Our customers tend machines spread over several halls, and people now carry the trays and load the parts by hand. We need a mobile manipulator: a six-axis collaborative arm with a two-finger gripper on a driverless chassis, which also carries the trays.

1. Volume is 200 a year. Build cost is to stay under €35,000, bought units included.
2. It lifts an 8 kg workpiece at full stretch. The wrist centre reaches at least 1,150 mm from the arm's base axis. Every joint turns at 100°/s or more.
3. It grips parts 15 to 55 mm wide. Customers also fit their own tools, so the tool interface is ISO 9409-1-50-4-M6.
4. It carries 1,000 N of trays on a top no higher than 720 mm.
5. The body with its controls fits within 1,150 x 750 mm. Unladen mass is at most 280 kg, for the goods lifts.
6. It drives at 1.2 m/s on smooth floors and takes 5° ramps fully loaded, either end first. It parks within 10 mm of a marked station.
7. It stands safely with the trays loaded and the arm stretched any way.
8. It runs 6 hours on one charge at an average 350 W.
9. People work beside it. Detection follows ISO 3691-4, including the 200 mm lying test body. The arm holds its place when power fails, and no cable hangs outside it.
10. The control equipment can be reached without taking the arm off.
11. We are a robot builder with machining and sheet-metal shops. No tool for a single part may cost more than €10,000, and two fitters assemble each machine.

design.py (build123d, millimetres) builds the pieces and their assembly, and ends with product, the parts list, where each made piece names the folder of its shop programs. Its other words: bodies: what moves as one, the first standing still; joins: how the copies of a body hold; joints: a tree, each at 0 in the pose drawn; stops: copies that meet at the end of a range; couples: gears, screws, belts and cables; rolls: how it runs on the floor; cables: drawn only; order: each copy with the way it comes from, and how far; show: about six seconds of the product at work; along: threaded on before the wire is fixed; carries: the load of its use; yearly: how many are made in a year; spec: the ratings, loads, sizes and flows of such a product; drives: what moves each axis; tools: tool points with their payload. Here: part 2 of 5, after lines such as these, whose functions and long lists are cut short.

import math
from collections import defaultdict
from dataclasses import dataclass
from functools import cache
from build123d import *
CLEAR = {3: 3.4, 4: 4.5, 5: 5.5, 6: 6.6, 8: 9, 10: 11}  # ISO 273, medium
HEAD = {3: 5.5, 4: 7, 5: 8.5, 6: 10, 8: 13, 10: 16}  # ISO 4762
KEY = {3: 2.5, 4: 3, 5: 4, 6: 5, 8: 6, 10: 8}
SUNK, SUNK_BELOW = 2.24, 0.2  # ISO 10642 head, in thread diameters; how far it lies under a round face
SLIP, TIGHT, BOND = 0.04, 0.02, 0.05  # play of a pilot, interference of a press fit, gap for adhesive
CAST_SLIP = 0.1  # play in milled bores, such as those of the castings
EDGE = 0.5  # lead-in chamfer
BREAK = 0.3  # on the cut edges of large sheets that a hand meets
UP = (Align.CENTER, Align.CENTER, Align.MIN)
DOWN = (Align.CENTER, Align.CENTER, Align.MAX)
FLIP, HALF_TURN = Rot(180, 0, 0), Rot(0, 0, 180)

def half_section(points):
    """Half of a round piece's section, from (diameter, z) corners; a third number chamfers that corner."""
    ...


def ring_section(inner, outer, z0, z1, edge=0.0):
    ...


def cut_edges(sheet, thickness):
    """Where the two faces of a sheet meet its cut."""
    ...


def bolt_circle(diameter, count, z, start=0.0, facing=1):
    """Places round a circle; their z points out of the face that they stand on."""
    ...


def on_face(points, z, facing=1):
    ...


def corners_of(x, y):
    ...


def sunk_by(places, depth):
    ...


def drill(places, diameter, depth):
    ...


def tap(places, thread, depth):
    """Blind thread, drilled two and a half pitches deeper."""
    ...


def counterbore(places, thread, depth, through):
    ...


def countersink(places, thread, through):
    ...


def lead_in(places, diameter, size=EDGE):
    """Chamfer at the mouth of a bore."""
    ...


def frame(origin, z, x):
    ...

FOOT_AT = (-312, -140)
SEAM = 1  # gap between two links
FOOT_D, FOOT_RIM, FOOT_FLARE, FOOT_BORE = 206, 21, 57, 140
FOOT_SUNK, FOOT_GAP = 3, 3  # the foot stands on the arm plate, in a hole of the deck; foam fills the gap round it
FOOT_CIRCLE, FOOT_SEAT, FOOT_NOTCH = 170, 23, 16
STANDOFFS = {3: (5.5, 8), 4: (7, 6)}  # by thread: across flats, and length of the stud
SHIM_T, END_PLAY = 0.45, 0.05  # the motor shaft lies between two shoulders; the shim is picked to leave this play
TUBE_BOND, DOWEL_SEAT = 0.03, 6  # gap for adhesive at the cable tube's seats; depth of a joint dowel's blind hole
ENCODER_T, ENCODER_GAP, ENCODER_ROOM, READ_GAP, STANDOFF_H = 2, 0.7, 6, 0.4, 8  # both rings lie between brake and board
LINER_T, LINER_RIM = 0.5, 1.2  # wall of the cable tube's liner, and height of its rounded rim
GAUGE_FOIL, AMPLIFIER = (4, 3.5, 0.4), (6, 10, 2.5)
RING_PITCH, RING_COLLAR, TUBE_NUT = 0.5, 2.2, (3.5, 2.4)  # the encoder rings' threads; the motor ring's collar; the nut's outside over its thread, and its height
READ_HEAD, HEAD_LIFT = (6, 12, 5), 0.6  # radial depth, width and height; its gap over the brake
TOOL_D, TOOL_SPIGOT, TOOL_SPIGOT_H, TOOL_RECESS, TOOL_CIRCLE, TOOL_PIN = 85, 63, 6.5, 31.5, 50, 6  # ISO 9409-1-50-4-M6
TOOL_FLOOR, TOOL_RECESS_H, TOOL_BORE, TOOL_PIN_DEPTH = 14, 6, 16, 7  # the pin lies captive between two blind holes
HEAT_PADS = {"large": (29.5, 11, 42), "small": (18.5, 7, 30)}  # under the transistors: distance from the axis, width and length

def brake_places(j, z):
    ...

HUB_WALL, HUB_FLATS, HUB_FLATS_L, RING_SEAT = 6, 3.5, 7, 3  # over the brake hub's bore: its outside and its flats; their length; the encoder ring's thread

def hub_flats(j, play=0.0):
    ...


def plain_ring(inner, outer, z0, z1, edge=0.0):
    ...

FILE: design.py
def make_tube_liner(j):
    """Lines the cable tube from end to end, and its rounded rim covers the tube's rear edge; the tube's nut passes over it."""
    front, top, outer, rim = -SEAM - j.disc / 2, j.tube_end + LINER_RIM, j.tube[1] - BOND, j.tube[0] - 0.6
    with BuildPart() as liner:
        revolve(half_section([(j.lined, front, 0.2), (outer, front), (outer, j.tube_end), (rim, j.tube_end), (rim, top, 0.2), (j.lined, top)]), Axis.Z)
        fillet(liner.edges().group_by(Axis.Z)[-1].sort_by(SortBy.RADIUS)[0], 0.8)
    return liner.part


def make_v_ring(j):
    """Keeps the grease out of the gap round the cable tube; it grips the tube, and its lip presses on the shaft's end."""
    (outer, width), bore, face = j.v_ring, 0.96 * j.tube[2], j.spline_z + 1
    back, root = face - width, face - 0.45 * width
    with BuildPart() as ring:
        revolve(half_section([(bore, back), (outer - 2.5, back), (outer, root - 0.3), (bore + 3, root), (outer - 1.2, face - 0.4), (outer - 1.2, face + 0.35),
                              (outer - 3.2, face + 0.35), (bore, root + 0.5)]), Axis.Z)
    return ring.part


def make_bearing_shim(j):
    return plain_ring(j.shaft_bearing[1] - 5, j.shaft_bearing[1] - 0.4, 0, SHIM_T)


BRAKE_SINK, BRAKE_DISC_T = 3.2, 2.5


def make_brake_body(j):
    """Coil, springs, armature and end plate as one body"""
    outer, top, bore = j.brake[0], j.brake_top, max(j.hub_bore + HUB_WALL, j.shaft_bearing[0]) + 2
    gap = top - 2 - BRAKE_DISC_T - 0.4
    with BuildPart() as body:
        revolve(half_section([(bore, j.brake_z), (outer, j.brake_z, EDGE), (outer, top, EDGE), (bore, top), (bore, top - 2), (outer - 17, top - 2), (outer - 17, gap), (bore, gap)]), Axis.Z)
        counterbore(brake_places(j, top), 3, BRAKE_SINK, j.brake[1])
    return body.part


def make_brake_disc(j):
    """Floats on the hub's flats, so that the armature presses it on the end plate and both faces grip."""
    with BuildPart() as disc:
        with BuildSketch(Plane.XY.offset(j.brake_top - 2.2)):
            Circle(j.brake[0] / 2 - 9)
            add(hub_flats(j, 0.1), mode=Mode.SUBTRACT)
        extrude(amount=-BRAKE_DISC_T)
    return disc.part


def make_motor_encoder_ring(j):
    """Its plain collar centres it on the brake hub, and its thread draws it to the shoulder; it unscrews to free the brake."""
    bore = j.hub_bore + RING_SEAT
    with BuildPart() as ring:
        revolve(half_section([(bore + SLIP / 2, -RING_COLLAR), (bore + 3, -RING_COLLAR), (bore + 3, 0), (j.encoder, 0, 0.2), (j.encoder, ENCODER_T, 0.2), (bore, ENCODER_T),
                              (bore, 0), (bore + SLIP / 2, 0)]), Axis.Z)
    return ring.part


def make_output_encoder_ring(j):
    """Its collar stops on the inner ring of the tube's bearing."""
    bore, collar = j.tube[0] + TUBE_BOND, j.tube[0] + 1.8
    with BuildPart() as ring:
        revolve(half_section([(bore, -ENCODER_GAP), (collar, -ENCODER_GAP), (collar, 0), (j.encoder, 0, 0.2), (j.encoder, ENCODER_T, 0.2), (bore, ENCODER_T)]), Axis.Z)
    return ring.part


def make_tube_nut(j):
    with BuildPart() as nut:
        revolve(ring_section(j.tube[0], j.tube[0] + TUBE_NUT[0], 0, TUBE_NUT[1]), Axis.Z)
        with Locations((0, 0, TUBE_NUT[1])):  # slots for its key
            Box(2 * j.tube[0], 1.5, 0.8, align=DOWN, mode=Mode.SUBTRACT)
    return nut.part


def make_read_head():
    """Reads both rings from the side."""
    with BuildPart() as head:
        Box(*READ_HEAD, align=UP)
        chamfer(head.faces().sort_by(Axis.Z)[-1].edges(), 0.4)
    return head.part


def make_heat_pad(kind):
    """Leads the heat of the board's bridge into the brake and the housing; it yields over the transistors."""
    with BuildPart() as pad:
        Box(*HEAT_PADS[kind][1:], ENCODER_ROOM, align=UP)
    return pad.part


def make_strain_gauge(j):
    """Bonded inside the torque sensor's tube, under a protective coat."""
    width, height, thick = GAUGE_FOIL
    angle = math.degrees(2 * width / j.neck_bore)
    with BuildPart() as gauge:
        revolve(Rot(0, 0, -angle / 2) * ring_section(j.neck_bore - 2 * thick, j.neck_bore, -height / 2, height / 2), Axis.Z, angle)
    return gauge.part


def amplifier_x(j):
    return 2 + AMPLIFIER[0] / 2 - j.link_bore / 2


def make_gauge_amplifier():
    with BuildPart() as amplifier:
        Box(*AMPLIFIER, align=UP)
    return amplifier.part


def make_standoff(thread, height):
    """Tapped above, with a stud below."""
    flats, stud = STANDOFFS[thread]
    with BuildPart() as standoff:
        with BuildSketch():
            RegularPolygon(flats / 2, 6, major_radius=False, rotation=30)
        extrude(amount=height)
        Cylinder(thread / 2, stud, align=DOWN)
        drill([Pos(0, 0, height)], thread, min(height - 1, 8))
    return standoff.part


# ---------------------------------------------------------------- Fasteners
def hex_socket(size, top, depth):
    extrude(Pos(0, 0, top) * Face(Wire.make_polygon([(size / math.sqrt(3) * math.cos(k * math.pi / 3), size / math.sqrt(3) * math.sin(k * math.pi / 3)) for k in range(6)])),
            depth, dir=(0, 0, -1), mode=Mode.SUBTRACT)


def make_cap_screw(thread, length):
    with BuildPart() as screw:
        revolve(half_section([(0, -length), (thread, -length, 0.12 * thread), (thread, 0), (HEAD[thread], 0), (HEAD[thread], thread, 0.1 * thread), (0, thread)]), Axis.Z)
        hex_socket(KEY[thread], thread, 0.55 * thread)
    return screw.part


def make_sunk_screw(thread, length):
    with BuildPart() as screw:
        revolve(half_section([(0, -length), (thread, -length, 0.1 * thread), (thread, -(SUNK - 1) * thread / 2), (SUNK * thread, 0), (0, 0)]), Axis.Z)
        hex_socket(0.63 * thread, 0, 0.44 * thread)
    return screw.part


def make_button_screw(thread, length):
    with BuildPart() as screw:
        revolve(half_section([(0, -length), (thread, -length, 0.12 * thread), (thread, 0), (1.9 * thread, 0), (1.9 * thread, 0.08 * thread), (1.72 * thread, 0.22 * thread),
                              (0.8 * thread, 0.55 * thread), (0, 0.55 * thread)]), Axis.Z)
        hex_socket(0.6 * thread, 0.55 * thread, 0.35 * thread)
    return screw.part


def make_set_screw(thread, length):
    with BuildPart() as screw:
        revolve(half_section([(0, -length), (thread, -length, 0.15 * thread), (thread, 0), (0, 0)]), Axis.Z)
        hex_socket(thread / 2, 0, thread / 2)
    return screw.part


def make_nut(thread, flats, height):
    with BuildPart() as nut:
        with BuildSketch():
            RegularPolygon(flats / 2, 6, major_radius=False)
            Circle(thread / 2, mode=Mode.SUBTRACT)
        extrude(amount=height)
    return nut.part


def make_washer(bore, outside, thickness):
    return plain_ring(bore, outside, 0, thickness)


def make_dowel(diameter, length):
    return plain_ring(0, diameter, 0, length, max(0.6, 0.1 * diameter))


# ---------------------------------------------------------------- Gripper (z = 0 is the top of its black body)
ADAPTER_D, ADAPTER_T, ADAPTER_SPIGOT, ADAPTER_SPIGOT_H = 78, 14, 36, 16
BLOCK, BLOCK_SCREWS, BLOCK_SCREW_SEAT = (72, 66, 34), corners_of(27, 13), 14
BLOCK_PILOT, PILOT_ROOM, GRIPPER_ENTRY = (41, 2), 0.3, 32  # the block's pilot in the gripper's top, the room under it, and the way in for the leads
BLOCK_BOLTS, BLOCK_THREAD, BLOCK_DOWEL, BLOCK_DOWEL_AT = corners_of(16, 29), 8, (6, 12), (-28, 0)  # four screws draw the block to the plate, and a dowel clocks it
GRIPPER, GRIPPER_TOP, GRIPPER_FRONT, GRIPPER_END, GRIPPER_COVER_T, POCKET_R = (147, 50, 105), 8, 9, 4, 2, 5.5
FRONT_RELIEF = 4  # the front wall is so much thinner above the rails
MOTOR_CAP_D, MOTOR_CAP_L, GRIP_MOTOR_Z = 34, 21, -25
GRIP_MOTOR_D, GRIP_MOTOR_L, GRIP_MOTOR_CIRCLE, GRIP_SHAFT = 28, 144, 20, 6
GRIP_KEY, GRIP_KEYWAY = (2, 3.8), (2.02, 4)  # DIN 6885 key 2 x 2 and its way: width, and reach from the axis
RIB_X, RIB_T, RIB_LOW, GEAR_GAP, END_RELIEF = 56.5, 6, -63.5, 2.8, 1.5
GEAR_MODULE, GEAR_TEETH, GEAR_W, BACKLASH = 0.8, (46, 26), 5.5, 0.06
SCREW_D, SCREW_LEAD, SCREW_JOURNAL, NUT_D, NUT_L, SCREW_BEARING = 8, 2, 5, 14, 16, (16, 5)
SCREW_BEARING_SEAT = 15.99  # N7 for a 625 bearing
KEEPER_Y, KEEPER_WASHER, SCREW_FLAT, NUT_NOTCH = 11.5, (3.2, 9, 0.8), 2, (4.2, 0.6)
# Each jaw has its own rail and two carriages, so that the grip's moment of 39 N m at most is a pair of forces of 650 N, a quarter of their static load
RAIL, RAIL_HOLES, CARRIAGE, CARRIAGE_HOLES = (135, 9, 6.5), range(-60, 61, 20), (28.9, 20, 10), corners_of(5, 7.5)  # MGN9C
RAIL_Z, CARRIAGE_SPAN = {-1: -74, 1: -95}, 60  # of the left and the right jaw
RAIL_SINK, RAIL_THREAD, CARRIAGE_LIFT, CARRIAGE_THREAD = 3.5, 6, 2, 3
JAW_X, JAW_W, JAW_BACK, STROKE = 48, 30, 15, 25
JAW_STOP, JAW_STOP_Z, JAW_STOP_SEAT = (4, 16), -59.5, 7  # a dowel in the front wall ends the stroke
JAW_ARM, JAW_TIP, JAW_PASS, JAW_SCREW_SEAT = (20.4, 7), (19, 3.5), 0.5, 17.5  # the arm's height and thickness; its tip's length and thickness; room for the other arm
FINGER_X, FINGER_T, FINGER_BASE, FINGER_BLADE, FINGER_STEP, FINGER_L = 32, 14, (46, 25), 14, 55, 119
PAD, PAD_LOW, PAD_PROUD = (3, 45), 3, 1  # thickness and length of a finger's pad, its height over the tip, and how far it stands out
FINGER_SCREWS = [(-7, -119), (7, -119)]
GRIPPER_COVER_SCREWS = [(-58, -5), (0, -5), (58, -5), (RIB_X + RIB_T / 2, -43)]
CAMERA, CAMERA_Z = (12, 16, 30), -104

SCREW_Z = GRIP_MOTOR_Z - GEAR_MODULE * sum(GEAR_TEETH) / 2
GRIPPER_BACK, RAIL_Y = GRIPPER[1] / 2 - GRIPPER_COVER_T, GRIPPER_FRONT - GRIPPER[1] / 2
GEAR_X, FINGER_TOP, JAW_FACE = RIB_X + RIB_T + GEAR_GAP, -GRIPPER[2] - 1, RAIL_Y + CARRIAGE[2]


def along_x(x, z, facing=1):
    return frame((x, 0, z), (facing, 0, 0), (0, 0, 1))


def from_back(points, y):
    """Places on a face that looks toward +y, from (x, z) points."""
    return [frame((x, y, z), (0, 1, 0), (1, 0, 0)) for x, z in points]


def make_adapter_plate():
    """z = 0 bears on the ISO 9409-1-50-4-M6 flange."""
    low = -ADAPTER_T - ADAPTER_SPIGOT_H
    with BuildPart() as plate:
        revolve(half_section([(TOOL_BORE, 4, EDGE), (TOOL_RECESS - SLIP, 4, EDGE), (TOOL_RECESS - SLIP, 0), (ADAPTER_D, 0, 1.5), (ADAPTER_D, -ADAPTER_T, 1),
                              (ADAPTER_SPIGOT - SLIP, -ADAPTER_T), (ADAPTER_SPIGOT - SLIP, low, EDGE), (TOOL_BORE, low, EDGE)]), Axis.Z)
        counterbore(bolt_circle(TOOL_CIRCLE, 4, -ADAPTER_T, 45, -1), 6, 6.5, ADAPTER_T)
        drill(bolt_circle(TOOL_CIRCLE, 1, 0), TOOL_PIN - TIGHT, TOOL_PIN_DEPTH)
        tap(on_face(BLOCK_BOLTS, -ADAPTER_T, -1), 4, BLOCK_THREAD)
        drill(on_face([BLOCK_DOWEL_AT], -ADAPTER_T, -1), BLOCK_DOWEL[0] + SLIP, DOWEL_SEAT + 1)
    return plate.part


def make_locating_pin():
    """A diamond pin: its head is relieved toward the spigot, so that it only clocks the plate"""
    head = TOOL_PIN_DEPTH - 1
    with BuildPart() as pin:
        revolve(half_section([(0, -TOOL_PIN_DEPTH), (TOOL_PIN, -TOOL_PIN_DEPTH, EDGE), (TOOL_PIN, 0), (TOOL_PIN - TIGHT, 0), (TOOL_PIN - TIGHT, head, 1), (0, head)]), Axis.Z)
        with BuildSketch():
            Circle(TOOL_PIN)
            Polygon((-2.4, 0), (0, -4.2), (2.4, 0), (0, 4.2), align=None, mode=Mode.SUBTRACT)
        extrude(amount=head, mode=Mode.SUBTRACT)
    return pin.part


def make_adapter_block():
    pilot, top = BLOCK_PILOT[0] - CAST_SLIP, [Pos(0, 0, BLOCK[2])]
    with BuildPart() as block:
        with BuildSketch():
            RectangleRounded(*BLOCK[:2], 3)
        extrude(amount=BLOCK[2])
        revolve(half_section([(0, 0), (pilot, 0), (pilot, -BLOCK_PILOT[1], 0.3), (0, -BLOCK_PILOT[1])]), Axis.Z)
        drill(top, ADAPTER_SPIGOT, ADAPTER_SPIGOT_H + 1)
        drill(top, GRIPPER_ENTRY, BLOCK[2] + BLOCK_PILOT[1])
        lead_in(top, ADAPTER_SPIGOT)
        counterbore(on_face(BLOCK_SCREWS, BLOCK[2]), 5, BLOCK[2] - BLOCK_SCREW_SEAT, BLOCK[2])
        drill(on_face(BLOCK_BOLTS, BLOCK[2]), CLEAR[4], BLOCK[2])
        drill(on_face([BLOCK_DOWEL_AT], BLOCK[2]), BLOCK_DOWEL[0] - TIGHT, DOWEL_SEAT)
    return block.part


def gripper_pocket():
    """The hollow, seen from the back as (x, z): open below and at the gear end, with a rib that carries motor and screw."""
    length, _, height = GRIPPER
    left, out, low = GRIPPER_END - length / 2, length / 2 + 12, -height - 12
    with BuildSketch() as pocket:
        Polygon((left, RIB_LOW + 5), (left - END_RELIEF, RIB_LOW - 2), (left - END_RELIEF, low), (out, low), (out, -GRIPPER_TOP + 5), (RIB_X + RIB_T, -GRIPPER_TOP + 5),
                (RIB_X + RIB_T, RIB_LOW), (RIB_X, RIB_LOW), (RIB_X, -GRIPPER_TOP), (left, -GRIPPER_TOP), align=None)
        fillet(pocket.vertices().filter_by(lambda v: v.Y > RIB_LOW + 6 and v.X < length / 2 or v.X < left - 1 and v.Y > low), POCKET_R)
    return pocket.sketch


def front_relief():
    """As (x, z): it lightens the wall beside the motor, and makes room for the gears."""
    left, top = GRIPPER_END - GRIPPER[0] / 2, -GRIPPER_TOP
    with BuildSketch() as relief:
        for x, width, z in ((left, RIB_X - left, top), (RIB_X + RIB_T, 4 * POCKET_R, top + 5)):
            with Locations((x, z)):
                RectangleRounded(width, z - RIB_LOW - 8, POCKET_R, align=(Align.MIN, Align.MAX))
    return relief.sketch


def rail_screws(y):
    return from_back([(x, z) for z in RAIL_Z.values() for x in RAIL_HOLES], y)


def jaw_stop(y):
    return from_back([(JAW_X - STROKE - (NUT_L + JAW_STOP[0]) / 2, JAW_STOP_Z)], y)


def grip_motor_screws(x):
    return [along_x(x, GRIP_MOTOR_Z) * place for place in bolt_circle(GRIP_MOTOR_CIRCLE, 4, 0, 45)]


def keeper_screws(x):
    """Their washers hold the screw's bearing in its seat."""
    return [Pos(0, side * KEEPER_Y) * along_x(x, SCREW_Z) for side in (-1, 1)]


def make_gripper_body():
    length, depth, height = GRIPPER
    with BuildPart() as body:
        with Locations((-length / 2, -depth / 2, -height)):
            Box(length - GRIPPER_COVER_T, depth - GRIPPER_COVER_T, height, align=(Align.MIN,) * 3)
        chamfer(body.edges().filter_by(Axis.Z).group_by(Axis.X)[-1].sort_by(Axis.Y)[-1], 1.5)  # room for the cover's bend
        extrude(Plane.XZ.offset(-RAIL_Y) * gripper_pocket(), depth, dir=(0, 1, 0), mode=Mode.SUBTRACT)
        extrude(Plane.XZ.offset(-RAIL_Y) * front_relief(), FRONT_RELIEF, dir=(0, -1, 0), mode=Mode.SUBTRACT)
        drill([along_x(-length / 2, GRIP_MOTOR_Z, -1)], GRIP_MOTOR_D + 3, GRIPPER_END + 3)
        drill([along_x(-length / 2, SCREW_Z, -1)], SCREW_JOURNAL + 2, GRIPPER_END)
        drill([along_x(RIB_X + RIB_T, GRIP_MOTOR_Z)], 12, RIB_T)
        drill([along_x(RIB_X + RIB_T, SCREW_Z)], SCREW_BEARING_SEAT, SCREW_BEARING[1])
        lead_in([along_x(RIB_X + RIB_T, SCREW_Z)], SCREW_BEARING_SEAT, 0.3)
        drill([along_x(RIB_X + RIB_T, SCREW_Z)], NUT_D + 0.5, RIB_T)
        countersink(grip_motor_screws(RIB_X + RIB_T), 3, RIB_T)
        drill(keeper_screws(RIB_X + RIB_T), 3, RIB_T)
        drill(on_face(BLOCK_SCREWS, 0), 5, GRIPPER_TOP)
        drill([Location()], GRIPPER_ENTRY, GRIPPER_TOP)
        drill([Location()], BLOCK_PILOT[0], BLOCK_PILOT[1] + PILOT_ROOM)
        lead_in([Location()], BLOCK_PILOT[0], 0.3)
        tap(rail_screws(RAIL_Y), 3, RAIL_THREAD)
        drill(jaw_stop(RAIL_Y), JAW_STOP[0] - TIGHT, JAW_STOP_SEAT)
        tap(from_back(GRIPPER_COVER_SCREWS, GRIPPER_BACK), 3, 7.5)
    return body.part


CAMERA_SCREWS = [(0, CAMERA_Z + 8), (0, CAMERA_Z + 22)]


def make_gripper_cover():
    """Closes the back and, with its flange, the gear end."""
    (length, depth, height), t = GRIPPER, GRIPPER_COVER_T
    with BuildPart() as cover:
        with BuildSketch():
            Polygon((-length / 2, depth / 2 - t), (length / 2 - t, depth / 2 - t), (length / 2 - t, -depth / 2), (length / 2, -depth / 2), (length / 2, depth / 2), (-length / 2, depth / 2), align=None)
        extrude(amount=height, dir=(0, 0, -1))
        fillet(cover.edges().filter_by(Axis.Z).filter_by(lambda e: e.center().X > length / 2 - 0.1 and e.center().Y > 0), 2 * t)
        fillet(cover.edges().filter_by(Axis.Z).filter_by(lambda e: abs(e.center().X - length / 2 + t) < 0.1 and e.center().Y > 0), t)
        drill(from_back(GRIPPER_COVER_SCREWS + CAMERA_SCREWS, depth / 2), CLEAR[3], t)
    return cover.part


def make_motor_cap():
    """Bonded into the body's end, over the tail of the motor."""
    spigot, bore = GRIP_MOTOR_D + 3 - 2 * BOND, GRIP_MOTOR_D + 0.6
    with BuildPart() as cap:
        revolve(half_section([(0, MOTOR_CAP_L), (MOTOR_CAP_D, MOTOR_CAP_L, 3), (MOTOR_CAP_D, 0), (spigot, 0), (spigot, -GRIPPER_END, 0.3), (bore, -GRIPPER_END), (bore, MOTOR_CAP_L - 3), (0, MOTOR_CAP_L - 3)]), Axis.Z)
    return cap.part


def spur_outline(teeth):
    """20 degree involute teeth, the first centred on x."""
    pitch = GEAR_MODULE * teeth / 2
    base, tip, root = pitch * math.cos(math.radians(20)), pitch + GEAR_MODULE, pitch - 1.25 * GEAR_MODULE
    involute = lambda r: math.tan(a := math.acos(min(base / r, 1))) - a
    half = lambda r: (math.pi * GEAR_MODULE / 2 - BACKLASH) / (2 * pitch) + involute(pitch) - involute(r)
    spot = lambda r, a: Vector(r * math.cos(a), r * math.sin(a))
    low, edges = max(base, root), []
    for k in range(teeth):
        at, on = 2 * math.pi * k / teeth, 2 * math.pi * (k + 1) / teeth
        rise, fall = ([spot(r, at + side * half(r)) for r in (low, (low + tip) / 2, tip)] for side in (-1, 1))
        floor = [fall[0], spot(root, at + half(low)), spot(root, on - half(low)), spot(low, on - half(low))]
        edges += [Edge.make_three_point_arc(*rise), Edge.make_line(rise[2], fall[2]), Edge.make_three_point_arc(*fall[::-1])]
        edges += [Edge.make_line(a, b) for a, b in zip(floor, floor[1:]) if (a - b).length > 1e-6]
    return Face(Wire(edges))


def gear_blank(bore, outside):
    return half_section([(bore, 0, 0.3), (outside, 0), (outside, GEAR_W), (bore, GEAR_W, 0.3)])


def spur_gear(teeth, bore):
    with BuildPart() as gear:
        extrude(spur_outline(teeth), GEAR_W, dir=(0, 0, 1))
        revolve(gear_blank(bore, GEAR_MODULE * (teeth + 3)), Axis.Z, mode=Mode.INTERSECT)
    return gear.part


GEAR_BORES = (GRIP_SHAFT + SLIP, 2 * SCREW_FLAT)


def make_motor_gear():
    with BuildPart() as gear:
        add(spur_gear(GEAR_TEETH[0], GEAR_BORES[0]))
        Box(GRIP_KEYWAY[1], GRIP_KEYWAY[0], GEAR_W, align=(Align.MIN, Align.CENTER, Align.MIN), mode=Mode.SUBTRACT)
    return gear.part


def flatted_bore():
    with BuildSketch() as bore:
        Circle((SCREW_JOURNAL + SLIP) / 2)
        with Locations((SCREW_FLAT + SLIP / 2, 0)):
            Rectangle(SCREW_D, SCREW_D, align=(Align.MIN, Align.CENTER), mode=Mode.SUBTRACT)
    return bore.sketch


def make_screw_gear():
    with BuildPart() as gear:
        add(spur_gear(GEAR_TEETH[1], GEAR_BORES[1]))
        extrude(flatted_bore(), GEAR_W, mode=Mode.SUBTRACT)
    return gear.part


JAW_LOW, JAW_BOSS, JAW_NECK = FINGER_TOP - FINGER_BASE[1] + 3, NUT_D / 2 + 2.5, RIB_LOW - 4


def jaw_outline(side):
    """As (x, z): a column, and an arm along the jaw's rail. The right column has a neck, which clears the rib."""
    half, top, tip = JAW_W / 2, SCREW_Z + JAW_BOSS, CARRIAGE_SPAN + JAW_TIP[0] / 2
    with BuildSketch() as outline:
        corners = [(half, JAW_LOW), (half, JAW_NECK), (NUT_L / 2, JAW_NECK), (NUT_L / 2, top)] if side > 0 else [(half, JAW_LOW), (half, top)]
        Polygon(*corners, *[(-x, z) for x, z in corners[::-1]], align=None)
        with Locations((-side * tip / 2, RAIL_Z[side])):
            Rectangle(tip, JAW_ARM[0])
        fillet(outline.vertices().filter_by(lambda v: abs(v.X) < half - 1 and abs(v.Y - JAW_NECK) < 0.1 or abs(v.X + side * half) < 0.1 and abs(v.Y - RAIL_Z[side]) < JAW_ARM[0] / 2 + 0.1), 3.2)
    return outline.sketch


def jaw_steps(side):
    """What is cut from the jaw's front, as (y, low z, high z): the seat of its carriages, the way for the other jaw's arm, and the finger's tongue."""
    low, high, way = RAIL_Z[side] - JAW_ARM[0] / 2, RAIL_Z[side] + JAW_ARM[0] / 2, JAW_FACE + JAW_ARM[1] + JAW_PASS
    return [(JAW_FACE, JAW_LOW, SCREW_Z - JAW_BOSS), (way, high, SCREW_Z - JAW_BOSS) if side > 0 else (way, JAW_LOW, low), (FINGER_T / 2, JAW_LOW, FINGER_TOP)]


def nut_mouth(side):
    return along_x((NUT_L if side > 0 else JAW_W) / 2, SCREW_Z)


def carriage_screws(side, far):
    """At the column, or at the arm's far tip."""
    return from_back([(x - side * far * CARRIAGE_SPAN, RAIL_Z[side] + z) for x, z in CARRIAGE_HOLES], JAW_FACE + (JAW_TIP[1] if far else JAW_SCREW_SEAT))


def make_jaw(side):
    """The column has a boss above for the nut and a tongue below for the finger; its arm passes in front of the other jaw's column. x = 0 is the column's middle."""
    reach, back = CARRIAGE_SPAN + JAW_W, JAW_BACK - JAW_FACE
    with BuildPart() as jaw:
        extrude(Plane.XZ.offset(-JAW_BACK) * jaw_outline(side), JAW_BACK + JAW_BOSS, dir=(0, -1, 0))
        for y, low, high in jaw_steps(side):
            with Locations((0, y, low)):
                Box(2 * reach, JAW_W, high - low, align=(Align.CENTER, Align.MAX, Align.MIN), mode=Mode.SUBTRACT)
        for start, thickness in ((JAW_W / 2, JAW_ARM[1]), (CARRIAGE_SPAN - JAW_TIP[0] / 2, JAW_TIP[1])):
            with Locations((-side * (start + reach / 2), JAW_FACE + thickness, 0)):
                Box(reach, back, -2 * JAW_LOW, align=(Align.CENTER, Align.MIN, Align.CENTER), mode=Mode.SUBTRACT)
        drill([along_x(JAW_W / 2, SCREW_Z)], NUT_D + SLIP, JAW_W)
        lead_in([nut_mouth(side)], NUT_D + SLIP)
        counterbore(sunk_by(carriage_screws(side, False), JAW_SCREW_SEAT - back), 3, back - JAW_SCREW_SEAT, back)
        drill(carriage_screws(side, True), CLEAR[3], JAW_TIP[1])
        drill(from_back(FINGER_SCREWS, JAW_BACK), CLEAR[4], JAW_BACK)
        drill(from_back([(0, SCREW_Z)], JAW_BACK), 4, JAW_BACK)
    return jaw.part


def make_finger():
    """x = 0 is the gripping face and y = 0 the top; a rubber pad at the tip grips the work."""
    (length, height), tip = FINGER_BASE, -FINGER_L
    with BuildPart() as finger:
        with BuildSketch() as outline:
            Polygon((0, 0), (0, -FINGER_STEP), (PAD[0] - PAD_PROUD, -FINGER_STEP - 4), (PAD[0] - PAD_PROUD, tip + 2), (4, tip), (10, tip), (15, tip + 5), (15, tip + 12),
                    (FINGER_BLADE - 1, tip + 16), (FINGER_BLADE, -height), (length, -height), (length, 0), align=None)
            fillet(outline.vertices().filter_by(lambda v: (v.X, v.Y) == (FINGER_BLADE, -height)), 3.5)
        extrude(amount=FINGER_T / 2, both=True)
        drill(on_face([(JAW_X - FINGER_X + x, z - FINGER_TOP) for x, z in FINGER_SCREWS], FINGER_T / 2), 4, FINGER_T)
    return finger.part


def make_finger_pad():
    with BuildPart() as pad:
        with Locations((-PAD_PROUD, PAD_LOW - FINGER_L)):
            Box(*PAD, FINGER_T, align=(Align.MIN, Align.MIN, Align.CENTER))
    return pad.part


def make_grip_motor():
    """z = 0 is its mounting face."""
    with BuildPart() as motor:
        revolve(half_section([(0, -GRIP_MOTOR_L), (GRIP_MOTOR_D, -GRIP_MOTOR_L, 1), (GRIP_MOTOR_D, -42), (GRIP_MOTOR_D - 1, -41), (GRIP_MOTOR_D, -40), (GRIP_MOTOR_D, 0, EDGE),
                              (12 - SLIP, 0), (12 - SLIP, 2), (GRIP_SHAFT + 0.1, 2), (GRIP_SHAFT + 0.1, -14), (0, -14)]), Axis.Z)
        drill(bolt_circle(GRIP_MOTOR_CIRCLE, 4, 0, 45), 3, 6)
    return motor.part


def make_grip_motor_shaft():
    with BuildPart() as shaft:
        revolve(ring_section(0, GRIP_SHAFT, -13.9, RIB_T + GEAR_GAP + GEAR_W, 0.3), Axis.Z)
        with Locations((0, 0, RIB_T + GEAR_GAP + 0.5)):
            Box(GRIP_KEY[1], GRIP_KEY[0], GEAR_W - 1, align=(Align.MIN, Align.CENTER, Align.MIN))
    return shaft.part


def make_ball_screw():
    """Along z, which is the gripper's x; right-hand on one half and left-hand on the other, its grooves plain"""
    start, end, stop = -GRIPPER[0] / 2, GEAR_X + GEAR_W, GRIPPER_END - GRIPPER[0] / 2 + 1.1
    with BuildPart() as screw:
        revolve(half_section([(0, start), (SCREW_JOURNAL, start, 0.3), (SCREW_JOURNAL, stop), (SCREW_D, stop), (SCREW_D, RIB_X + RIB_T - SCREW_BEARING[1]),
                              (SCREW_JOURNAL, RIB_X + RIB_T - SCREW_BEARING[1]), (SCREW_JOURNAL, end, 0.3), (0, end)]), Axis.Z)
        with Locations((SCREW_FLAT, 0, GEAR_X)):  # the flat that drives it; the gear stops on its end
            Box(SCREW_D, SCREW_D, GEAR_W, align=(Align.MIN, Align.CENTER, Align.MIN), mode=Mode.SUBTRACT)
    return screw.part


def make_ball_nut():
    with BuildPart() as nut:
        revolve(ring_section(SCREW_D + 0.1, NUT_D, -NUT_L / 2, NUT_L / 2, 0.4), Axis.Z)
        with Locations((0, -NUT_D / 2)):  # the set screw stands in this notch
            Box(NUT_D, 2 * NUT_NOTCH[1], NUT_NOTCH[0], mode=Mode.SUBTRACT)
    return nut.part

def make_screw_bearing_outer():
    return plain_ring(9.1, SCREW_BEARING[0], 0, SCREW_BEARING[1], 0.3)


def make_screw_bearing_inner():
    return plain_ring(SCREW_JOURNAL, 8.5, 0, SCREW_BEARING[1])


def make_screw_bush():
    with BuildPart() as bush:
        revolve(half_section([(SCREW_JOURNAL + 0.05, 1), (11, 1), (11, 0), (SCREW_JOURNAL + 2, 0), (SCREW_JOURNAL + 2, -GRIPPER_END, 0.3), (SCREW_JOURNAL + 0.05, -GRIPPER_END)]), Axis.Z)
    return bush.part


def rail_section(play=0.0):
    _, width, height = RAIL
    half = [(width / 2 + play, -play), (width / 2 + play, height - 2.8 + play), (width / 2 - 0.8 + play, height - 2), (width / 2 + play, height - 1.2 - play), (width / 2 + play, height + play)]
    return Face(Wire.make_polygon([(0, y, z) for y, z in half + [(-y, z) for y, z in half[::-1]]]))


def make_rail():
    with BuildPart() as rail:
        extrude(rail_section(), RAIL[0] / 2, both=True)
        drill(on_face([(x, 0) for x in RAIL_HOLES], RAIL[2]), 6, RAIL_SINK)
        drill(on_face([(x, 0) for x in RAIL_HOLES], RAIL[2]), 3.5, RAIL[2])
    return rail.part


def make_carriage():
    with BuildPart() as carriage:
        with Locations((0, 0, CARRIAGE_LIFT)):
            Box(CARRIAGE[0], CARRIAGE[1], CARRIAGE[2] - CARRIAGE_LIFT, align=UP)
        extrude(rail_section(0.05), CARRIAGE[0], both=True, mode=Mode.SUBTRACT)
        drill(on_face(CARRIAGE_HOLES, CARRIAGE[2]), 3, CARRIAGE_THREAD)
    return carriage.part


def make_tool_camera():
    """Looks along -z through its ring of lamps; its back lies on y = 0."""
    with BuildPart() as camera:
        Box(*CAMERA, align=(Align.CENTER, Align.MAX, Align.MIN))
        revolve(Pos(0, -CAMERA[1] / 2) * ring_section(6, 10, 0, 1), Axis((0, -CAMERA[1] / 2, 0), (0, 0, 1)), mode=Mode.SUBTRACT)
        drill(from_back([(x, z - CAMERA_Z) for x, z in CAMERA_SCREWS], 0), 3, 8)
    return camera.part


# ---------------------------------------------------------------- Body: sizes
LENGTH, WIDTH, DECK = 948, 636, 645
SIDE_CORNER, END_CORNER, CORNER_R = 405, 195, 55  # where the facets meet the sides (x) and the ends (y)
CLEARANCE, SKIRT_TOP, CHASSIS_TOP, CABINET_LOW = 27, 188, 205, 247
SKIRT_T, COVER_T, COVER_EDGE_R, COVER_DRAFT, SHELL_T, DECK_T = 2, 3, 14, 3, 1.5, 3
HATCH_X, HATCH_ENDS, HATCH_CROWN, HATCH_T, HATCH_GAP, HATCH_R = 317, 133, 172, 6, 1, 14
RECESS_X, RECESS_ENDS, RECESS_CROWN, RECESS_DEPTH, RECESS_BEVEL = 282, 120, 146, 2.5, 60
HATCH_SCREWS = [(-306, 112), (306, 112), (-306, 45), (306, 45), (-141, 37), (141, 37), (0, 160)]
END_PANEL_Y, END_PANEL_TOP, NOTCH_Y, NOTCH_H = 147, 181, 62, 18
END_SCREWS = [(-122, 140), (122, 140), (-122, 60), (122, 60)]
FLOOR_T, WALL_T, WALL_Y, TOP_T, FRAME_T, SHELF_T = 6, 10, 148, 8, 4, 10
WALL_SCREWS = (-400, -200, 0, 200, 400)
COVER_SCREWS = [(-420, 0), (420, 0), *corners_of(120, 270)]
POSTS, POST_D = [(-260, -238), (200, -238), (200, 238), (-260, 238)], 30
LOOM_AT, LOOM_HOLE = (268, -245), 34
SIGNALS_AT = (-200, -38)  # the second loom, apart from the power leads
SCANNER_AT, SCANNER_D, SCANNER_BOX, SCANNER_TOP = (-362, -253), 92, 84, 244
SCANNER_H, SCANNER_SCREWS = 80, [(0, 14), (-30, 14)]  # the threads in its side: across, and over its base
BRACKET_T, BRACKET_H, BRACKET_SCREWS = 4, 24, [(-270, 136), (-210, 146)]  # the bracket's screws lie behind the side hatch
WHEEL_D, WHEEL_W, TRACK, WHEEL_WEB, WHEEL_CIRCLE = 180, 50, 500, 10, 50
# The pivots are the body's rear supports. They lie just so far back that it stands with the arm stretched rearward at peak torque and all trays at the deck's end
ROCKER_PIVOT, ROCKER_PIN, PIVOT_Z, ROCKER_T, ROCKER_TAIL, ROCKER_SWING = 160, 270, 64, 34, (290, 395, 24), 4
PIVOT_D, BUSH_D, BUSH_L, BUSH_FLANGE, STOP_PIN, STOP_PIN_SEAT = 25, 32, 16, (38, 3), (12, 35), 15
PIVOT_FLANGE, PIVOT_SPIGOT, PIVOT_CIRCLE, PIVOT_WASHER, ROCKER_PLAY = (58, 8), (20, 8), 46, (10.5, 30, 2.5), 0.25
BATTERY, BATTERY_X, BATTERY_LUG, BATTERY_KEY, BATTERY_BAR = (380, 224, 146), 250, (16, 4), 10, 16
GUIDE, GUIDE_X, GUIDE_LEAD, GUIDE_PLAY = (370, 12, 6), 85, (30, 4), 0.5  # the battery's rails
GEARBOX_D, GEARBOX_FLANGE, GEARBOX_CIRCLE, DRIVE_MOTOR_L = 80, (110, 8), 96, 120
CASTOR_AT, CASTOR_H, CASTOR_D, CASTOR_W, CASTOR_TRAIL, CASTOR_HOLES, CASTOR_ROOM = (355, 238), 100, 75, 40, 24, corners_of(40, 30), 136
CARRIER, CARRIER_Y, CARRIER_SCREWS = (96, 102), 226, (330, 380)
DOOR_X, DOOR_LOW, DOOR_TOP, DOOR_GAP, DOOR_FLANGE, LOCK_AT = 293, 273, 608, 2, 20, (-263, 439)
DOOR_VENT_RINGS, DOOR_VENT_COUNT, DOOR_VENT_D = (66, 128, 180), 16, 6
DOOR_PIVOT, TAB_T, HOOD_TAB_X = (280, 10), 5, 335
CABINET_FLOOR_T, TUBE, TUBE_WALL, FRAME_AT, CROSS_RAILS = 5, 40, 2, (400, 225), (-400, -220, 400)
SILL, SILL_Y, SLEEVE_D, BEARER_X = (10, 40), 218, 16, (-190, 420)
ARM_PLATE_T, ARM_PLATE_BOLTS, ARM_PLATE_L = 20, [(x, y) for x in (-400, -220) for y in (-170, 20, 170)], 500
BUTTON_Z, BUTTON_PITCH = 605, 67.5
SCREEN, SCREEN_Z = (188, 146), 503
BEZEL, BEZEL_Z, BEZEL_T, GAUGE, GAUGE_Z, STOP_Z, KEY_Z, KEY_PITCH = (172, 138), 347, 3, (52, 54), 364, 319, 292, 36
INLET, INLET_AT = (36, 68, 24), (122, 354)
REAR_STOP_Z = 560

FLOOR_TOP, WALL_TOP = CLEARANCE + FLOOR_T, CHASSIS_TOP - COVER_T - TOP_T
AXLE_Z, SHELF_TOP = WHEEL_D / 2, CASTOR_H + SHELF_T
ROCKER_Y = WALL_Y + WALL_T + PIVOT_FLANGE[1] + BUSH_FLANGE[1] + ROCKER_PLAY
SCANNER_LOW, LOOMS = SCANNER_TOP - SCANNER_H, [LOOM_AT, SIGNALS_AT]
CABINET_FLOOR_TOP = CABINET_LOW + CABINET_FLOOR_T
RAIL_TOP = DECK - DECK_T - ARM_PLATE_T


def footprint(inset=0.0):
    """The body in plan: an oblong with faceted ends and round corners."""
    x, y = LENGTH / 2, WIDTH / 2
    half = [(-SIDE_CORNER, -y), (SIDE_CORNER, -y), (x, -END_CORNER), (x, END_CORNER)]
    with BuildSketch() as plan:
        Polygon(*half, *[(-a, -b) for a, b in half], align=None)
        if inset:
            offset(amount=-inset, kind=Kind.INTERSECTION)
        fillet(plan.vertices(), CORNER_R - inset)
    return plan.sketch


def arch(half, low, ends, crown, radius):
    """An outline with upright sides and an arched top."""
    with BuildSketch() as shape:
        with BuildLine():
            Polyline((-half, ends), (-half, low), (half, low), (half, ends))
            ThreePointArc((half, ends), (0, crown), (-half, ends))
        make_face()
        fillet(shape.vertices().filter_by_position(Axis.Y, ends - 0.1, ends + 0.1), radius)
    return shape.sketch


def side_plane(depth=0.0):
    """Faces -y on the door side, depth inside the skin; its x and y are the body's x and z."""
    return Plane.XZ.offset(WIDTH / 2 - depth)


def end_plane(depth=0.0):
    """Faces -x at the panel end; its x is the body's -y and its y the body's z."""
    return Plane((depth - LENGTH / 2, 0, 0), x_dir=(0, -1, 0), z_dir=(-1, 0, 0))


def on_plane(plane, points):
    return [plane.location * Pos(x, y) for x, y in points]


# ---------------------------------------------------------------- Chassis: skin
def make_side_skirt():
    with BuildPart() as skirt:
        with BuildSketch(Plane.XY.offset(CLEARANCE)):
            add(footprint())
            add(footprint(SKIRT_T), mode=Mode.SUBTRACT)
            with Locations((0, -END_PANEL_Y - HATCH_GAP)):
                Rectangle(2 * LENGTH, WIDTH, align=(Align.CENTER, Align.MIN), mode=Mode.SUBTRACT)
        extrude(amount=SKIRT_TOP - CLEARANCE - HATCH_GAP / 2)
        extrude(side_plane() * arch(HATCH_X + HATCH_GAP, 0, HATCH_ENDS + HATCH_GAP, HATCH_CROWN + HATCH_GAP, HATCH_R), -SKIRT_T, mode=Mode.SUBTRACT)
        chamfer(cut_edges(skirt.part, SKIRT_T), BREAK)
    return skirt.part


def make_side_hatch():
    """Its outer face lies on z = 0; y is the height above the floor."""
    with BuildPart() as hatch:
        extrude(arch(HATCH_X, CLEARANCE, HATCH_ENDS, HATCH_CROWN, HATCH_R), HATCH_T, dir=(0, 0, -1))
        with BuildSketch():
            add(arch(RECESS_X, 0, RECESS_ENDS, RECESS_CROWN, HATCH_R))
            offset(amount=RECESS_DEPTH * math.tan(math.radians(RECESS_BEVEL)), kind=Kind.INTERSECTION)
        extrude(amount=-RECESS_DEPTH, taper=RECESS_BEVEL, mode=Mode.SUBTRACT)
        countersink([Pos(x, y, hatch_face(x, y)) for x, y in HATCH_SCREWS], 4, HATCH_T)
    return hatch.part


def hatch_face(x, y):
    return -RECESS_DEPTH if abs(x) < RECESS_X and y < RECESS_ENDS else 0


def make_end_panel():
    with BuildPart() as panel:
        with BuildSketch():
            with Locations((0, CLEARANCE)):
                Rectangle(2 * END_PANEL_Y, SKIRT_TOP - CLEARANCE - HATCH_GAP, align=(Align.CENTER, Align.MIN))
                RectangleRounded(2 * NOTCH_Y, 2 * NOTCH_H, 8, mode=Mode.SUBTRACT)
        extrude(amount=-HATCH_T)
        with BuildSketch():  # shadow groove under the top edge
            with Locations((0, END_PANEL_TOP)):
                Rectangle(4 * END_PANEL_Y, 3)
        extrude(amount=-1, mode=Mode.SUBTRACT)
        countersink(on_face(END_SCREWS, 0), 4, HATCH_T)
    return panel.part


def cover_body(inset=0.0, below=0.0):
    """The top cover's outside, or with an inset the tool that it is drawn over."""
    with BuildPart() as body:
        extrude(Pos(0, 0, SKIRT_TOP - below) * footprint(inset - below * math.tan(math.radians(COVER_DRAFT))), CHASSIS_TOP - SKIRT_TOP - inset + below, taper=COVER_DRAFT)
        fillet(body.faces().sort_by(Axis.Z)[-1].edges(), COVER_EDGE_R - inset)
    return body.part


def both_scanners():
    return [SCANNER_AT, (-SCANNER_AT[0], -SCANNER_AT[1])]


def make_top_cover():
    with BuildPart() as cover:
        add(cover_body())
        add(cover_body(COVER_T), mode=Mode.SUBTRACT)
        drill(on_face(both_scanners(), CHASSIS_TOP), SCANNER_D + 2, COVER_T)
        drill(on_face(POSTS, CHASSIS_TOP), POST_D + 4, COVER_T)
        drill(on_face(LOOMS, CHASSIS_TOP), LOOM_HOLE + 12, COVER_T)
        drill(on_face(COVER_SCREWS, CHASSIS_TOP), 7, COVER_T)  # room for the plastic to grow
    return cover.part


# ---------------------------------------------------------------- Cabinet: skin
BUTTONS = [(k * BUTTON_PITCH, BUTTON_Z) for k in range(-2, 3)]
KEYS = [(k * KEY_PITCH, KEY_Z) for k in (-1, 0, 1)]
SCREEN_SCREWS = [(x, SCREEN_Z + y) for x, y in corners_of(SCREEN[0] / 2 - 6, SCREEN[1] / 2 - 6)]
GAUGE_SCREWS = [(x, GAUGE_Z) for x in (-GAUGE[0] / 2 - 8, GAUGE[0] / 2 + 8)]
INLET_SCREWS = [(-INLET_AT[0], INLET_AT[1] + y) for y in (-25, 25)]


def shell_half():
    """The half at -x, with half of each door's opening."""
    with BuildPart() as shell:
        with BuildSketch(Plane.XY.offset(CABINET_LOW)):
            add(footprint())
            add(footprint(SHELL_T), mode=Mode.SUBTRACT)
            Rectangle(LENGTH, 2 * WIDTH, align=(Align.MIN, Align.CENTER), mode=Mode.SUBTRACT)
        extrude(amount=DECK - DECK_T - CABINET_LOW)
        with Locations((0, 0, DOOR_LOW)):
            Box(2 * DOOR_X, 2 * WIDTH, DOOR_TOP - DOOR_LOW, align=UP, mode=Mode.SUBTRACT)
        welded = shell.faces().sort_by(Axis.Z)[-1].edges() + shell.faces().group_by(Axis.X)[-1].edges()
        chamfer(cut_edges(shell.part, SHELL_T).filter_by(lambda edge: edge not in welded), BREAK)
    return shell.part


def bezel_openings():
    """Stop button, keys and battery gauge; 22.3 and 16.2 are the IEC 60947-5-1 panel holes."""
    with BuildSketch() as holes:
        with Locations((0, STOP_Z)):
            Circle(22.3 / 2)
        with Locations(*KEYS):
            Circle(16.2 / 2)
        with Locations((0, GAUGE_Z)):
            RectangleRounded(GAUGE[0] + 0.6, GAUGE[1] + 0.6, 1)
    return holes.sketch


def make_front_shell():
    with BuildPart() as shell:
        add(shell_half())
        with BuildSketch(end_plane()):
            add(bezel_openings())
            with Locations(*BUTTONS):
                Circle(22.3 / 2)
            with Locations((0, SCREEN_Z)):
                RectangleRounded(SCREEN[0] - 22, SCREEN[1] - 22, 3)
            with Locations((-INLET_AT[0], INLET_AT[1])):
                Circle(13)
            with Locations(*SCREEN_SCREWS, *GAUGE_SCREWS, *INLET_SCREWS):
                Circle(CLEAR[3] / 2)
        extrude(amount=-SHELL_T, mode=Mode.SUBTRACT)
    return shell.part


def make_rear_shell():
    with BuildPart() as shell:
        add(shell_half())
        drill(on_plane(end_plane(), [(0, REAR_STOP_Z)]), 22.3, SHELL_T)
    return shell.part


def foot_screws(z):
    return [Pos(*FOOT_AT) * place for place in bolt_circle(FOOT_CIRCLE, 4, z, 45)]


def foot_dowels(z):
    return [Pos(*FOOT_AT) * place for place in bolt_circle(FOOT_CIRCLE, 2, z)]


def make_deck():
    with BuildPart() as deck:
        extrude(footprint(), DECK_T)
        drill(on_face([FOOT_AT], DECK_T), FOOT_D + 2 * FOOT_GAP, DECK_T)
        chamfer(deck.faces().sort_by(Axis.Z)[-1].edges(), BREAK)
    return deck.part


DOOR_H, DOOR_MID = DOOR_TOP - DOOR_LOW - 2 * DOOR_GAP, (DOOR_TOP + DOOR_LOW) / 2
DOOR_PIN = 6


def make_door():
    """A sheet with its top and bottom edges folded in; its outer face lies on z = 0 and y = 0 is its middle."""
    with BuildPart() as door:
        with BuildSketch(Plane.YZ):
            with Locations((0, -DOOR_FLANGE)):
                RectangleRounded(DOOR_H, 2 * DOOR_FLANGE, 2 * SHELL_T)
                RectangleRounded(DOOR_H - 2 * SHELL_T, 2 * DOOR_FLANGE - 2 * SHELL_T, SHELL_T, mode=Mode.SUBTRACT)
                Rectangle(2 * DOOR_H, 2 * DOOR_FLANGE, align=(Align.CENTER, Align.MAX), mode=Mode.SUBTRACT)
        extrude(amount=DOOR_X - DOOR_GAP, both=True)
        chamfer(cut_edges(door.part, SHELL_T), BREAK)
        with Locations(Pos(DOOR_PIVOT[0], 0, -DOOR_PIVOT[1]) * Rot(90, 0, 0)):
            Cylinder((DOOR_PIN + 0.3) / 2, 2 * DOOR_H, mode=Mode.SUBTRACT)
        with BuildSketch():  # 19 mm cam lock hole with its two flats
            with Locations((LOCK_AT[0], LOCK_AT[1] - DOOR_MID)):
                Circle(19.3 / 2)
                Rectangle(16.3, 20, mode=Mode.INTERSECT)
        extrude(amount=-SHELL_T, mode=Mode.SUBTRACT)
        vents = [Location(), *[place for ring in DOOR_VENT_RINGS for place in bolt_circle(ring, DOOR_VENT_COUNT, 0)]]
        drill(vents, DOOR_VENT_D, SHELL_T)
        lead_in(vents, DOOR_VENT_D, BREAK)
    return door.part


# ---------------------------------------------------------------- Bought electrical units
@dataclass(frozen=True)
class Unit:
    """A cased unit with a mounting lug at each end and a row of keyed sockets on top."""

    sold_as: str
    size: tuple
    at: tuple
    grams: float
    finish: str

    @property
    def lugs(self):
        x, y = self.size[0] / 2 + 8, self.size[1] / 2 - 20
        return corners_of(x, y) if self.size[1] > 140 else [(-x, 0), (x, 0)]


LUG_T, TERMINAL_H = 3, 6
WHEEL_DRIVER = "servo driver 48 V 20 A with 24 V control supply, safe torque off, safe speed signal and brake output"
CHARGING_RELAY = "two-pole charging relay 60 V 50 A, normally open, coil 24 V"
CHASSIS_UNITS = {
    "Left wheel driver": Unit(WHEEL_DRIVER, (130, 80, 40), (-190, 90), 450, "black anodised aluminium"),
    "Right wheel driver": Unit(WHEEL_DRIVER, (130, 80, 40), (-190, -90), 450, "black anodised aluminium"),
    "Chassis controller": Unit("navigation controller 24 V 15 W with inertial unit and CAN", (110, 170, 50), (-345, 0), 900, "grey paint"),
    "Charge relay": Unit(CHARGING_RELAY, (60, 45, 50), (-190, 12), 250, "black plastic"),
}
CABINET_UNITS = {
    "Arm controller": Unit("robot arm controller, control supply 24 V 20 W, arm bus 48 V limited to 20 A, brake chopper, 24 V brake release line, safe stop inputs, two-channel output for the folded arm, CAN and Ethernet", (300, 200, 140), (-170, 90), 7500, "light grey paint"),
    "Computer": Unit("fanless vision computer 24 V 45 W", (190, 150, 70), (135, 115), 2200, "black anodised aluminium"),
    "Network switch": Unit("gigabit switch 24 V 5 W with wireless bridge and two antenna sockets", (70, 110, 40), (310, 115), 350, "dark blue paint"),
    "Converter": Unit("DC-DC converter 48 V to 24 V 15 A with on-off input, six outputs fused at 5 A", (160, 95, 40), (105, -30), 800, "aluminium"),
    "Safety controller": Unit("two-channel safety controller 24 V, PL d, with speed monitor and 2 A outputs", (135, 110, 85), (-290, -110), 650, "yellow plastic"),
    "Inlet relay": Unit(CHARGING_RELAY, (60, 45, 50), (-395, INLET_AT[0]), 250, "black plastic"),
    "Contactor": Unit("twin safety contactor 48 V 80 A, coil 24 V", (90, 60, 75), (60, -150), 700, "black plastic"),
    "Main breaker": Unit("main switch and circuit breaker 60 V 63 A", (54, 80, 75), (185, -150), 350, "white plastic"),
    "Fuse block": Unit("fuse block 58 V: 10 A converter, 20 A arm, 40 A wheels, 40 A charging inlet, 40 A charging contacts", (90, 50, 40), (315, -160), 250, "black plastic"),
    "Braking resistor": Unit("braking resistor 5 ohm 200 W with thermostat", (150, 45, 28), (-105, -170), 400, "aluminium"),
}
ANTENNA, ANTENNAS, ANTENNA_LUGS = (18, 85), [(200, -285), (-200, 285)], [(-16, 0), (16, 0)]
ANTENNA_SCREWS = [(x + dx, y + dy) for x, y in ANTENNAS for dx, dy in ANTENNA_LUGS]
FAN_AT, FAN, FAN_HOLES = (300, -50), (120, 25), corners_of(52.5, 52.5)
FLOOR_CAMERA, CONTACTS, CONTACTS_X = (50, 50, 50), (40, 110, 11), -451
FLOOR_CAMERA_LUGS, CONTACT_SCREWS = corners_of(36, 10), [(CONTACTS_X + 10, -40), (CONTACTS_X + 10, 40)]
FLOOR_CAMERA_LIFT, FLOOR_WINDOW = 70, (60, 92)  # on its standoffs the lens is 99 over the ground, and sees 80 x 120 of it through this opening
BATTERY_SCREWS = [(BATTERY_X + (BATTERY[0] + BATTERY_LUG[0]) / 2, side * (BATTERY[1] / 2 - 20)) for side in (-1, 1)]
VENTS = [(x, -75) for x in (-150, -130, -110, -90, -70, -50)]


def lug_points(units):
    return [(unit.at[0] + x, unit.at[1] + y) for unit in units.values() for x, y in unit.lugs]


FLOOR_SCREWS = lug_points(CHASSIS_UNITS) + CONTACT_SCREWS + ANTENNA_SCREWS


def make_unit(unit):
    length, width, height = unit.size
    with BuildPart() as case:
        with BuildSketch():
            RectangleRounded(length, width, 4)
        extrude(amount=height)
        chamfer(case.faces().sort_by(Axis.Z)[-1].edges(), 1.5)
        Box(length + 32, width - 12, LUG_T, align=UP)
        with Locations((0, 0, height)):
            Box(length - 16, 14, TERMINAL_H, align=UP)
        drill(on_face(unit.lugs, LUG_T), CLEAR[4], LUG_T)
    return case.part


def make_battery():
    """Slides in at the rear between two rails, its front lug under a bar; the rear lug is too thick for that. Its plugs lie behind the long wall's window."""
    (length, width, height), (lug, lug_t) = BATTERY, BATTERY_LUG
    with BuildPart() as pack:
        with BuildSketch():
            RectangleRounded(length, width, 4)
        extrude(amount=height)
        chamfer(pack.faces().sort_by(Axis.Z)[-1].edges(), 3)
        Box(length + 2 * lug, width - 12, lug_t, align=UP)
        with Locations((length / 2, 0, 0)):
            Box(2 * lug, width - 12, BATTERY_KEY, align=UP)
        with Locations((length / 2, 0, height - 55)):  # handle: a bar across a pocket
            Box(80, 110, 70, mode=Mode.SUBTRACT)
            Box(12, 110, 16, align=(Align.MAX, Align.CENTER, Align.CENTER))
        with BuildSketch():
            with Locations(*[(x - BATTERY_X, y) for x, y in BATTERY_SCREWS]):
                SlotOverall(CLEAR[6] + 4 * GUIDE_PLAY, CLEAR[6], rotation=90)
        extrude(amount=BATTERY_KEY, mode=Mode.SUBTRACT)
    return pack.part


def make_antenna():
    """Stands behind a plastic side hatch."""
    (d, height), lug = ANTENNA, ANTENNA_LUGS[1][0]
    with BuildPart() as antenna:
        with BuildSketch():
            SlotCenterToCenter(2 * lug, d + 2)
        extrude(amount=LUG_T)
        revolve(half_section([(0, 0), (d, 0), (d, 25), (d - 6, height, 2), (0, height)]), Axis.Z)
        drill(on_face(ANTENNA_LUGS, LUG_T), CLEAR[4], LUG_T)
    return antenna.part


def make_floor_camera():
    with BuildPart() as camera:
        Box(*FLOOR_CAMERA, align=UP)
        Box(FLOOR_CAMERA[0] + 32, 32, LUG_T, align=UP)
        Cylinder(17, 4, align=DOWN)  # lens in its ring of lamps
        drill(on_face(FLOOR_CAMERA_LUGS, LUG_T), CLEAR[4], LUG_T)
    return camera.part


def make_charge_contacts():
    with BuildPart() as block:
        Box(*CONTACTS, align=UP)
        for y, width in ((-30, 32), (0, 12), (30, 32)):  # plus, pilot and minus
            with Locations((-CONTACTS[0] / 2, y, CONTACTS[2] / 2)):
                Box(4, width, 7)
        counterbore(on_face([(x - CONTACTS_X, y) for x, y in CONTACT_SCREWS], CONTACTS[2]), 4, CONTACTS[2] - LUG_T, CONTACTS[2])
    return block.part


def make_fan():
    with BuildPart() as fan:
        with BuildSketch():
            RectangleRounded(FAN[0], FAN[0], 7)
            Circle(FAN[0] / 2 - 2.5, mode=Mode.SUBTRACT)
            Circle(21)
            with PolarLocations(FAN[0] / 3, 7):
                Rectangle(FAN[0] / 3, 14)
            RectangleRounded(FAN[0], FAN[0], 7, mode=Mode.INTERSECT)
            with Locations(*FAN_HOLES):
                Circle(CLEAR[4] / 2, mode=Mode.SUBTRACT)
        extrude(amount=FAN[1])
    return fan.part


def scanner_screws(out=0.0):
    return [Pos(0, y) * along_x(SCANNER_BOX / 2 + out, z) for y, z in SCANNER_SCREWS]


def make_scanner():
    """Hangs on its bracket; the head rises through the cover into the gap."""
    neck, base, top = WALL_TOP - 2 - SCANNER_LOW, CHASSIS_TOP + 9 - SCANNER_LOW, SCANNER_H
    with BuildPart() as scanner:
        with BuildSketch():
            RectangleRounded(SCANNER_BOX, SCANNER_BOX, 6)
        extrude(amount=neck)
        revolve(half_section([(0, neck), (SCANNER_D, neck), (SCANNER_D, base, 3), (64, base + 2), (76, top - 5), (78, top - 5), (78, top, 2), (0, top)]), Axis.Z)
        drill(scanner_screws(), 5, 10)
    return scanner.part


def make_grommet(plate):
    """Its groove takes a plate that lies on z = 0."""
    with BuildPart() as grommet:
        revolve(half_section([(LOOM_HOLE - 6, -3), (LOOM_HOLE + 4, -3, 1), (LOOM_HOLE + 4, 0), (LOOM_HOLE, 0), (LOOM_HOLE, plate), (LOOM_HOLE + 4, plate),
                              (LOOM_HOLE + 4, plate + 3, 1), (LOOM_HOLE - 6, plate + 3)]), Axis.Z)
    return grommet.part


# ---------------------------------------------------------------- Chassis: frame and running gear
FRAME_X, FRAME_Y, FRAME_TOP, WHEEL_BAY = 335, WIDTH / 2 - HATCH_T - FRAME_T, SKIRT_TOP - 2, 120
WALL_X, SHELF_X = LENGTH / 2 - HATCH_T, (290, 425)
WINDOW_X, WINDOW_W, WINDOW_TOP, WINDOW_LOW = 235, 80, 170, (60, 116)  # ways for the leads, in front and over the stop slot


def make_floor_plate():
    with BuildPart() as floor:
        with BuildSketch():
            add(footprint(SKIRT_T))
            with Locations((0, WIDTH / 2), (0, -WIDTH / 2)):
                Rectangle(2 * FRAME_X, WIDTH - 2 * FRAME_Y, mode=Mode.SUBTRACT)
                RectangleRounded(2 * WHEEL_BAY, WIDTH - 2 * (WALL_Y + WALL_T + 2), 12, mode=Mode.SUBTRACT)
            with Locations((LENGTH / 2, 0), (-LENGTH / 2, 0)):
                Rectangle(2 * HATCH_T, 2 * WALL_Y, mode=Mode.SUBTRACT)
            with Locations(*corners_of(*CASTOR_AT)):
                Circle(CASTOR_ROOM / 2, mode=Mode.SUBTRACT)
            RectangleRounded(*FLOOR_WINDOW, 6, mode=Mode.SUBTRACT)
        extrude(amount=FLOOR_T)
        chamfer(floor.faces().sort_by(Axis.Z)[0].edges(), BREAK)
        for points, thread in ((FLOOR_SCREWS + FLOOR_CAMERA_LUGS, 4), (BATTERY_SCREWS, 6)):
            drill(on_face(points, FLOOR_T), thread, FLOOR_T)
            lead_in(on_face(points, 0, -1), thread, BREAK)
    return floor.part


def pivot_screws(z, facing=1):
    return bolt_circle(PIVOT_CIRCLE, 4, z, 45, facing)


def make_long_wall():
    """x is the body's x and y the height above the floor."""
    arm, swing, play = ROCKER_PIN - ROCKER_PIVOT, math.radians(ROCKER_SWING), 0.6
    with BuildPart() as wall:
        with BuildSketch():
            with Locations((0, FLOOR_TOP)):
                Rectangle(2 * WALL_X, WALL_TOP - FLOOR_TOP, align=(Align.CENTER, Align.MIN))
            with Locations((0, AXLE_Z)):
                RectangleRounded(76, 94, 15, mode=Mode.SUBTRACT)
            with Locations((ROCKER_PIVOT + arm * math.cos(swing), PIVOT_Z)):  # its ends stop the rocker
                SlotCenterToCenter(2 * (arm * math.sin(swing) - play), STOP_PIN[0] + 2 * play, rotation=90, mode=Mode.SUBTRACT)
            for x, low in zip((-WINDOW_X, WINDOW_X), WINDOW_LOW):
                with Locations((x, low)):
                    RectangleRounded(WINDOW_W, WINDOW_TOP - low, 15, align=(Align.CENTER, Align.MIN), mode=Mode.SUBTRACT)
            with Locations((-365, 146), (365, 146)):
                RectangleRounded(120, 46, 15, mode=Mode.SUBTRACT)
        extrude(amount=WALL_T)
        drill([Pos(ROCKER_PIVOT, PIVOT_Z, WALL_T)], PIVOT_SPIGOT[0], WALL_T)
        lead_in([Pos(ROCKER_PIVOT, PIVOT_Z, WALL_T), Pos(ROCKER_PIVOT, PIVOT_Z) * FLIP], PIVOT_SPIGOT[0])
        drill([Pos(ROCKER_PIVOT, PIVOT_Z) * place for place in pivot_screws(WALL_T)], CLEAR[6], WALL_T)
        tap(from_back([(x, WALL_T / 2) for x in WALL_SCREWS], WALL_TOP), 5, 14)
    return wall.part


def make_side_frame():
    with BuildPart() as plate:
        with BuildSketch():
            with Locations((0, CLEARANCE)):
                Rectangle(2 * FRAME_X, FRAME_TOP - CLEARANCE, align=(Align.CENTER, Align.MIN))
                Rectangle(2 * WHEEL_BAY, 60, mode=Mode.SUBTRACT)
            add(arch(SHELF_X[0] - 4, 50, 126, 151, HATCH_R), mode=Mode.SUBTRACT)
        extrude(amount=FRAME_T)
        drill(on_face(HATCH_SCREWS, FRAME_T), 4, FRAME_T)
        countersink(on_face(BRACKET_SCREWS, FRAME_T), 4, FRAME_T)
    return plate.part


SCANNER_PLACE, SIDE_FRAME = Pos(*SCANNER_AT, SCANNER_LOW), Plane.XZ.offset(FRAME_Y)


def make_scanner_bracket():
    """An angle on the side frame. With its two screws out, the scanner is lowered out of the cover and drawn through the side hatch."""
    t, x, end, middle = BRACKET_T, SCANNER_AT[0] + SCANNER_BOX / 2, BRACKET_SCREWS[1][0] + 10, SCANNER_LOW + SCANNER_SCREWS[0][1]
    top, low, foot = middle + BRACKET_H / 2, middle - BRACKET_H / 2, BRACKET_SCREWS[0][1] - 8
    with BuildPart() as bracket:
        with BuildSketch(Plane.XY.offset(top)) as section:
            Polygon((x, -FRAME_Y), (end, -FRAME_Y), (end, t - FRAME_Y), (x + t, t - FRAME_Y), (x + t, SCANNER_AT[1] + 10), (x, SCANNER_AT[1] + 10), align=None)
            for corner, radius in (((x, -FRAME_Y), 2 * t), ((x + t, t - FRAME_Y), t)):
                fillet(section.vertices().sort_by_distance(corner)[0], radius)
        extrude(amount=foot - top)
        with BuildSketch(SIDE_FRAME):
            Polygon((x, foot), (BRACKET_SCREWS[0][0] - 8, foot), (-SHELF_X[0], low), (x, low), align=None)
        extrude(amount=-SCANNER_BOX, mode=Mode.SUBTRACT)
        drill([SCANNER_PLACE * place for place in scanner_screws(t)], CLEAR[5], t)
        drill(on_plane(SIDE_FRAME, BRACKET_SCREWS), 4, t)
    return bracket.part


def make_end_frame():
    with BuildPart() as plate:
        with BuildSketch():
            with Locations((0, FLOOR_TOP)):
                Rectangle(2 * WALL_Y, WALL_TOP - FLOOR_TOP, align=(Align.CENTER, Align.MIN))
                RectangleRounded(BATTERY[1] + 4, 2 * BATTERY[2] + 4, 5, mode=Mode.SUBTRACT)
        extrude(amount=FRAME_T)
        drill(on_face(END_SCREWS, FRAME_T), 4, FRAME_T)
    return plate.part


def make_battery_bar():
    with BuildPart() as bar:
        Box(BATTERY_BAR, BATTERY_BAR, 2 * WALL_Y)
    return bar.part


def make_battery_guide():
    """Its edge y = 0 guides the pack, and falls back at the rear as a lead-in; z = 0 is its middle plane."""
    (length, width, thickness), (run, drop) = GUIDE, GUIDE_LEAD
    with BuildPart() as guide:
        with BuildSketch():
            Polygon((0, 0), (length - run, 0), (length, drop), (length, width), (0, width), align=None)
        extrude(amount=thickness / 2, both=True)
    return guide.part
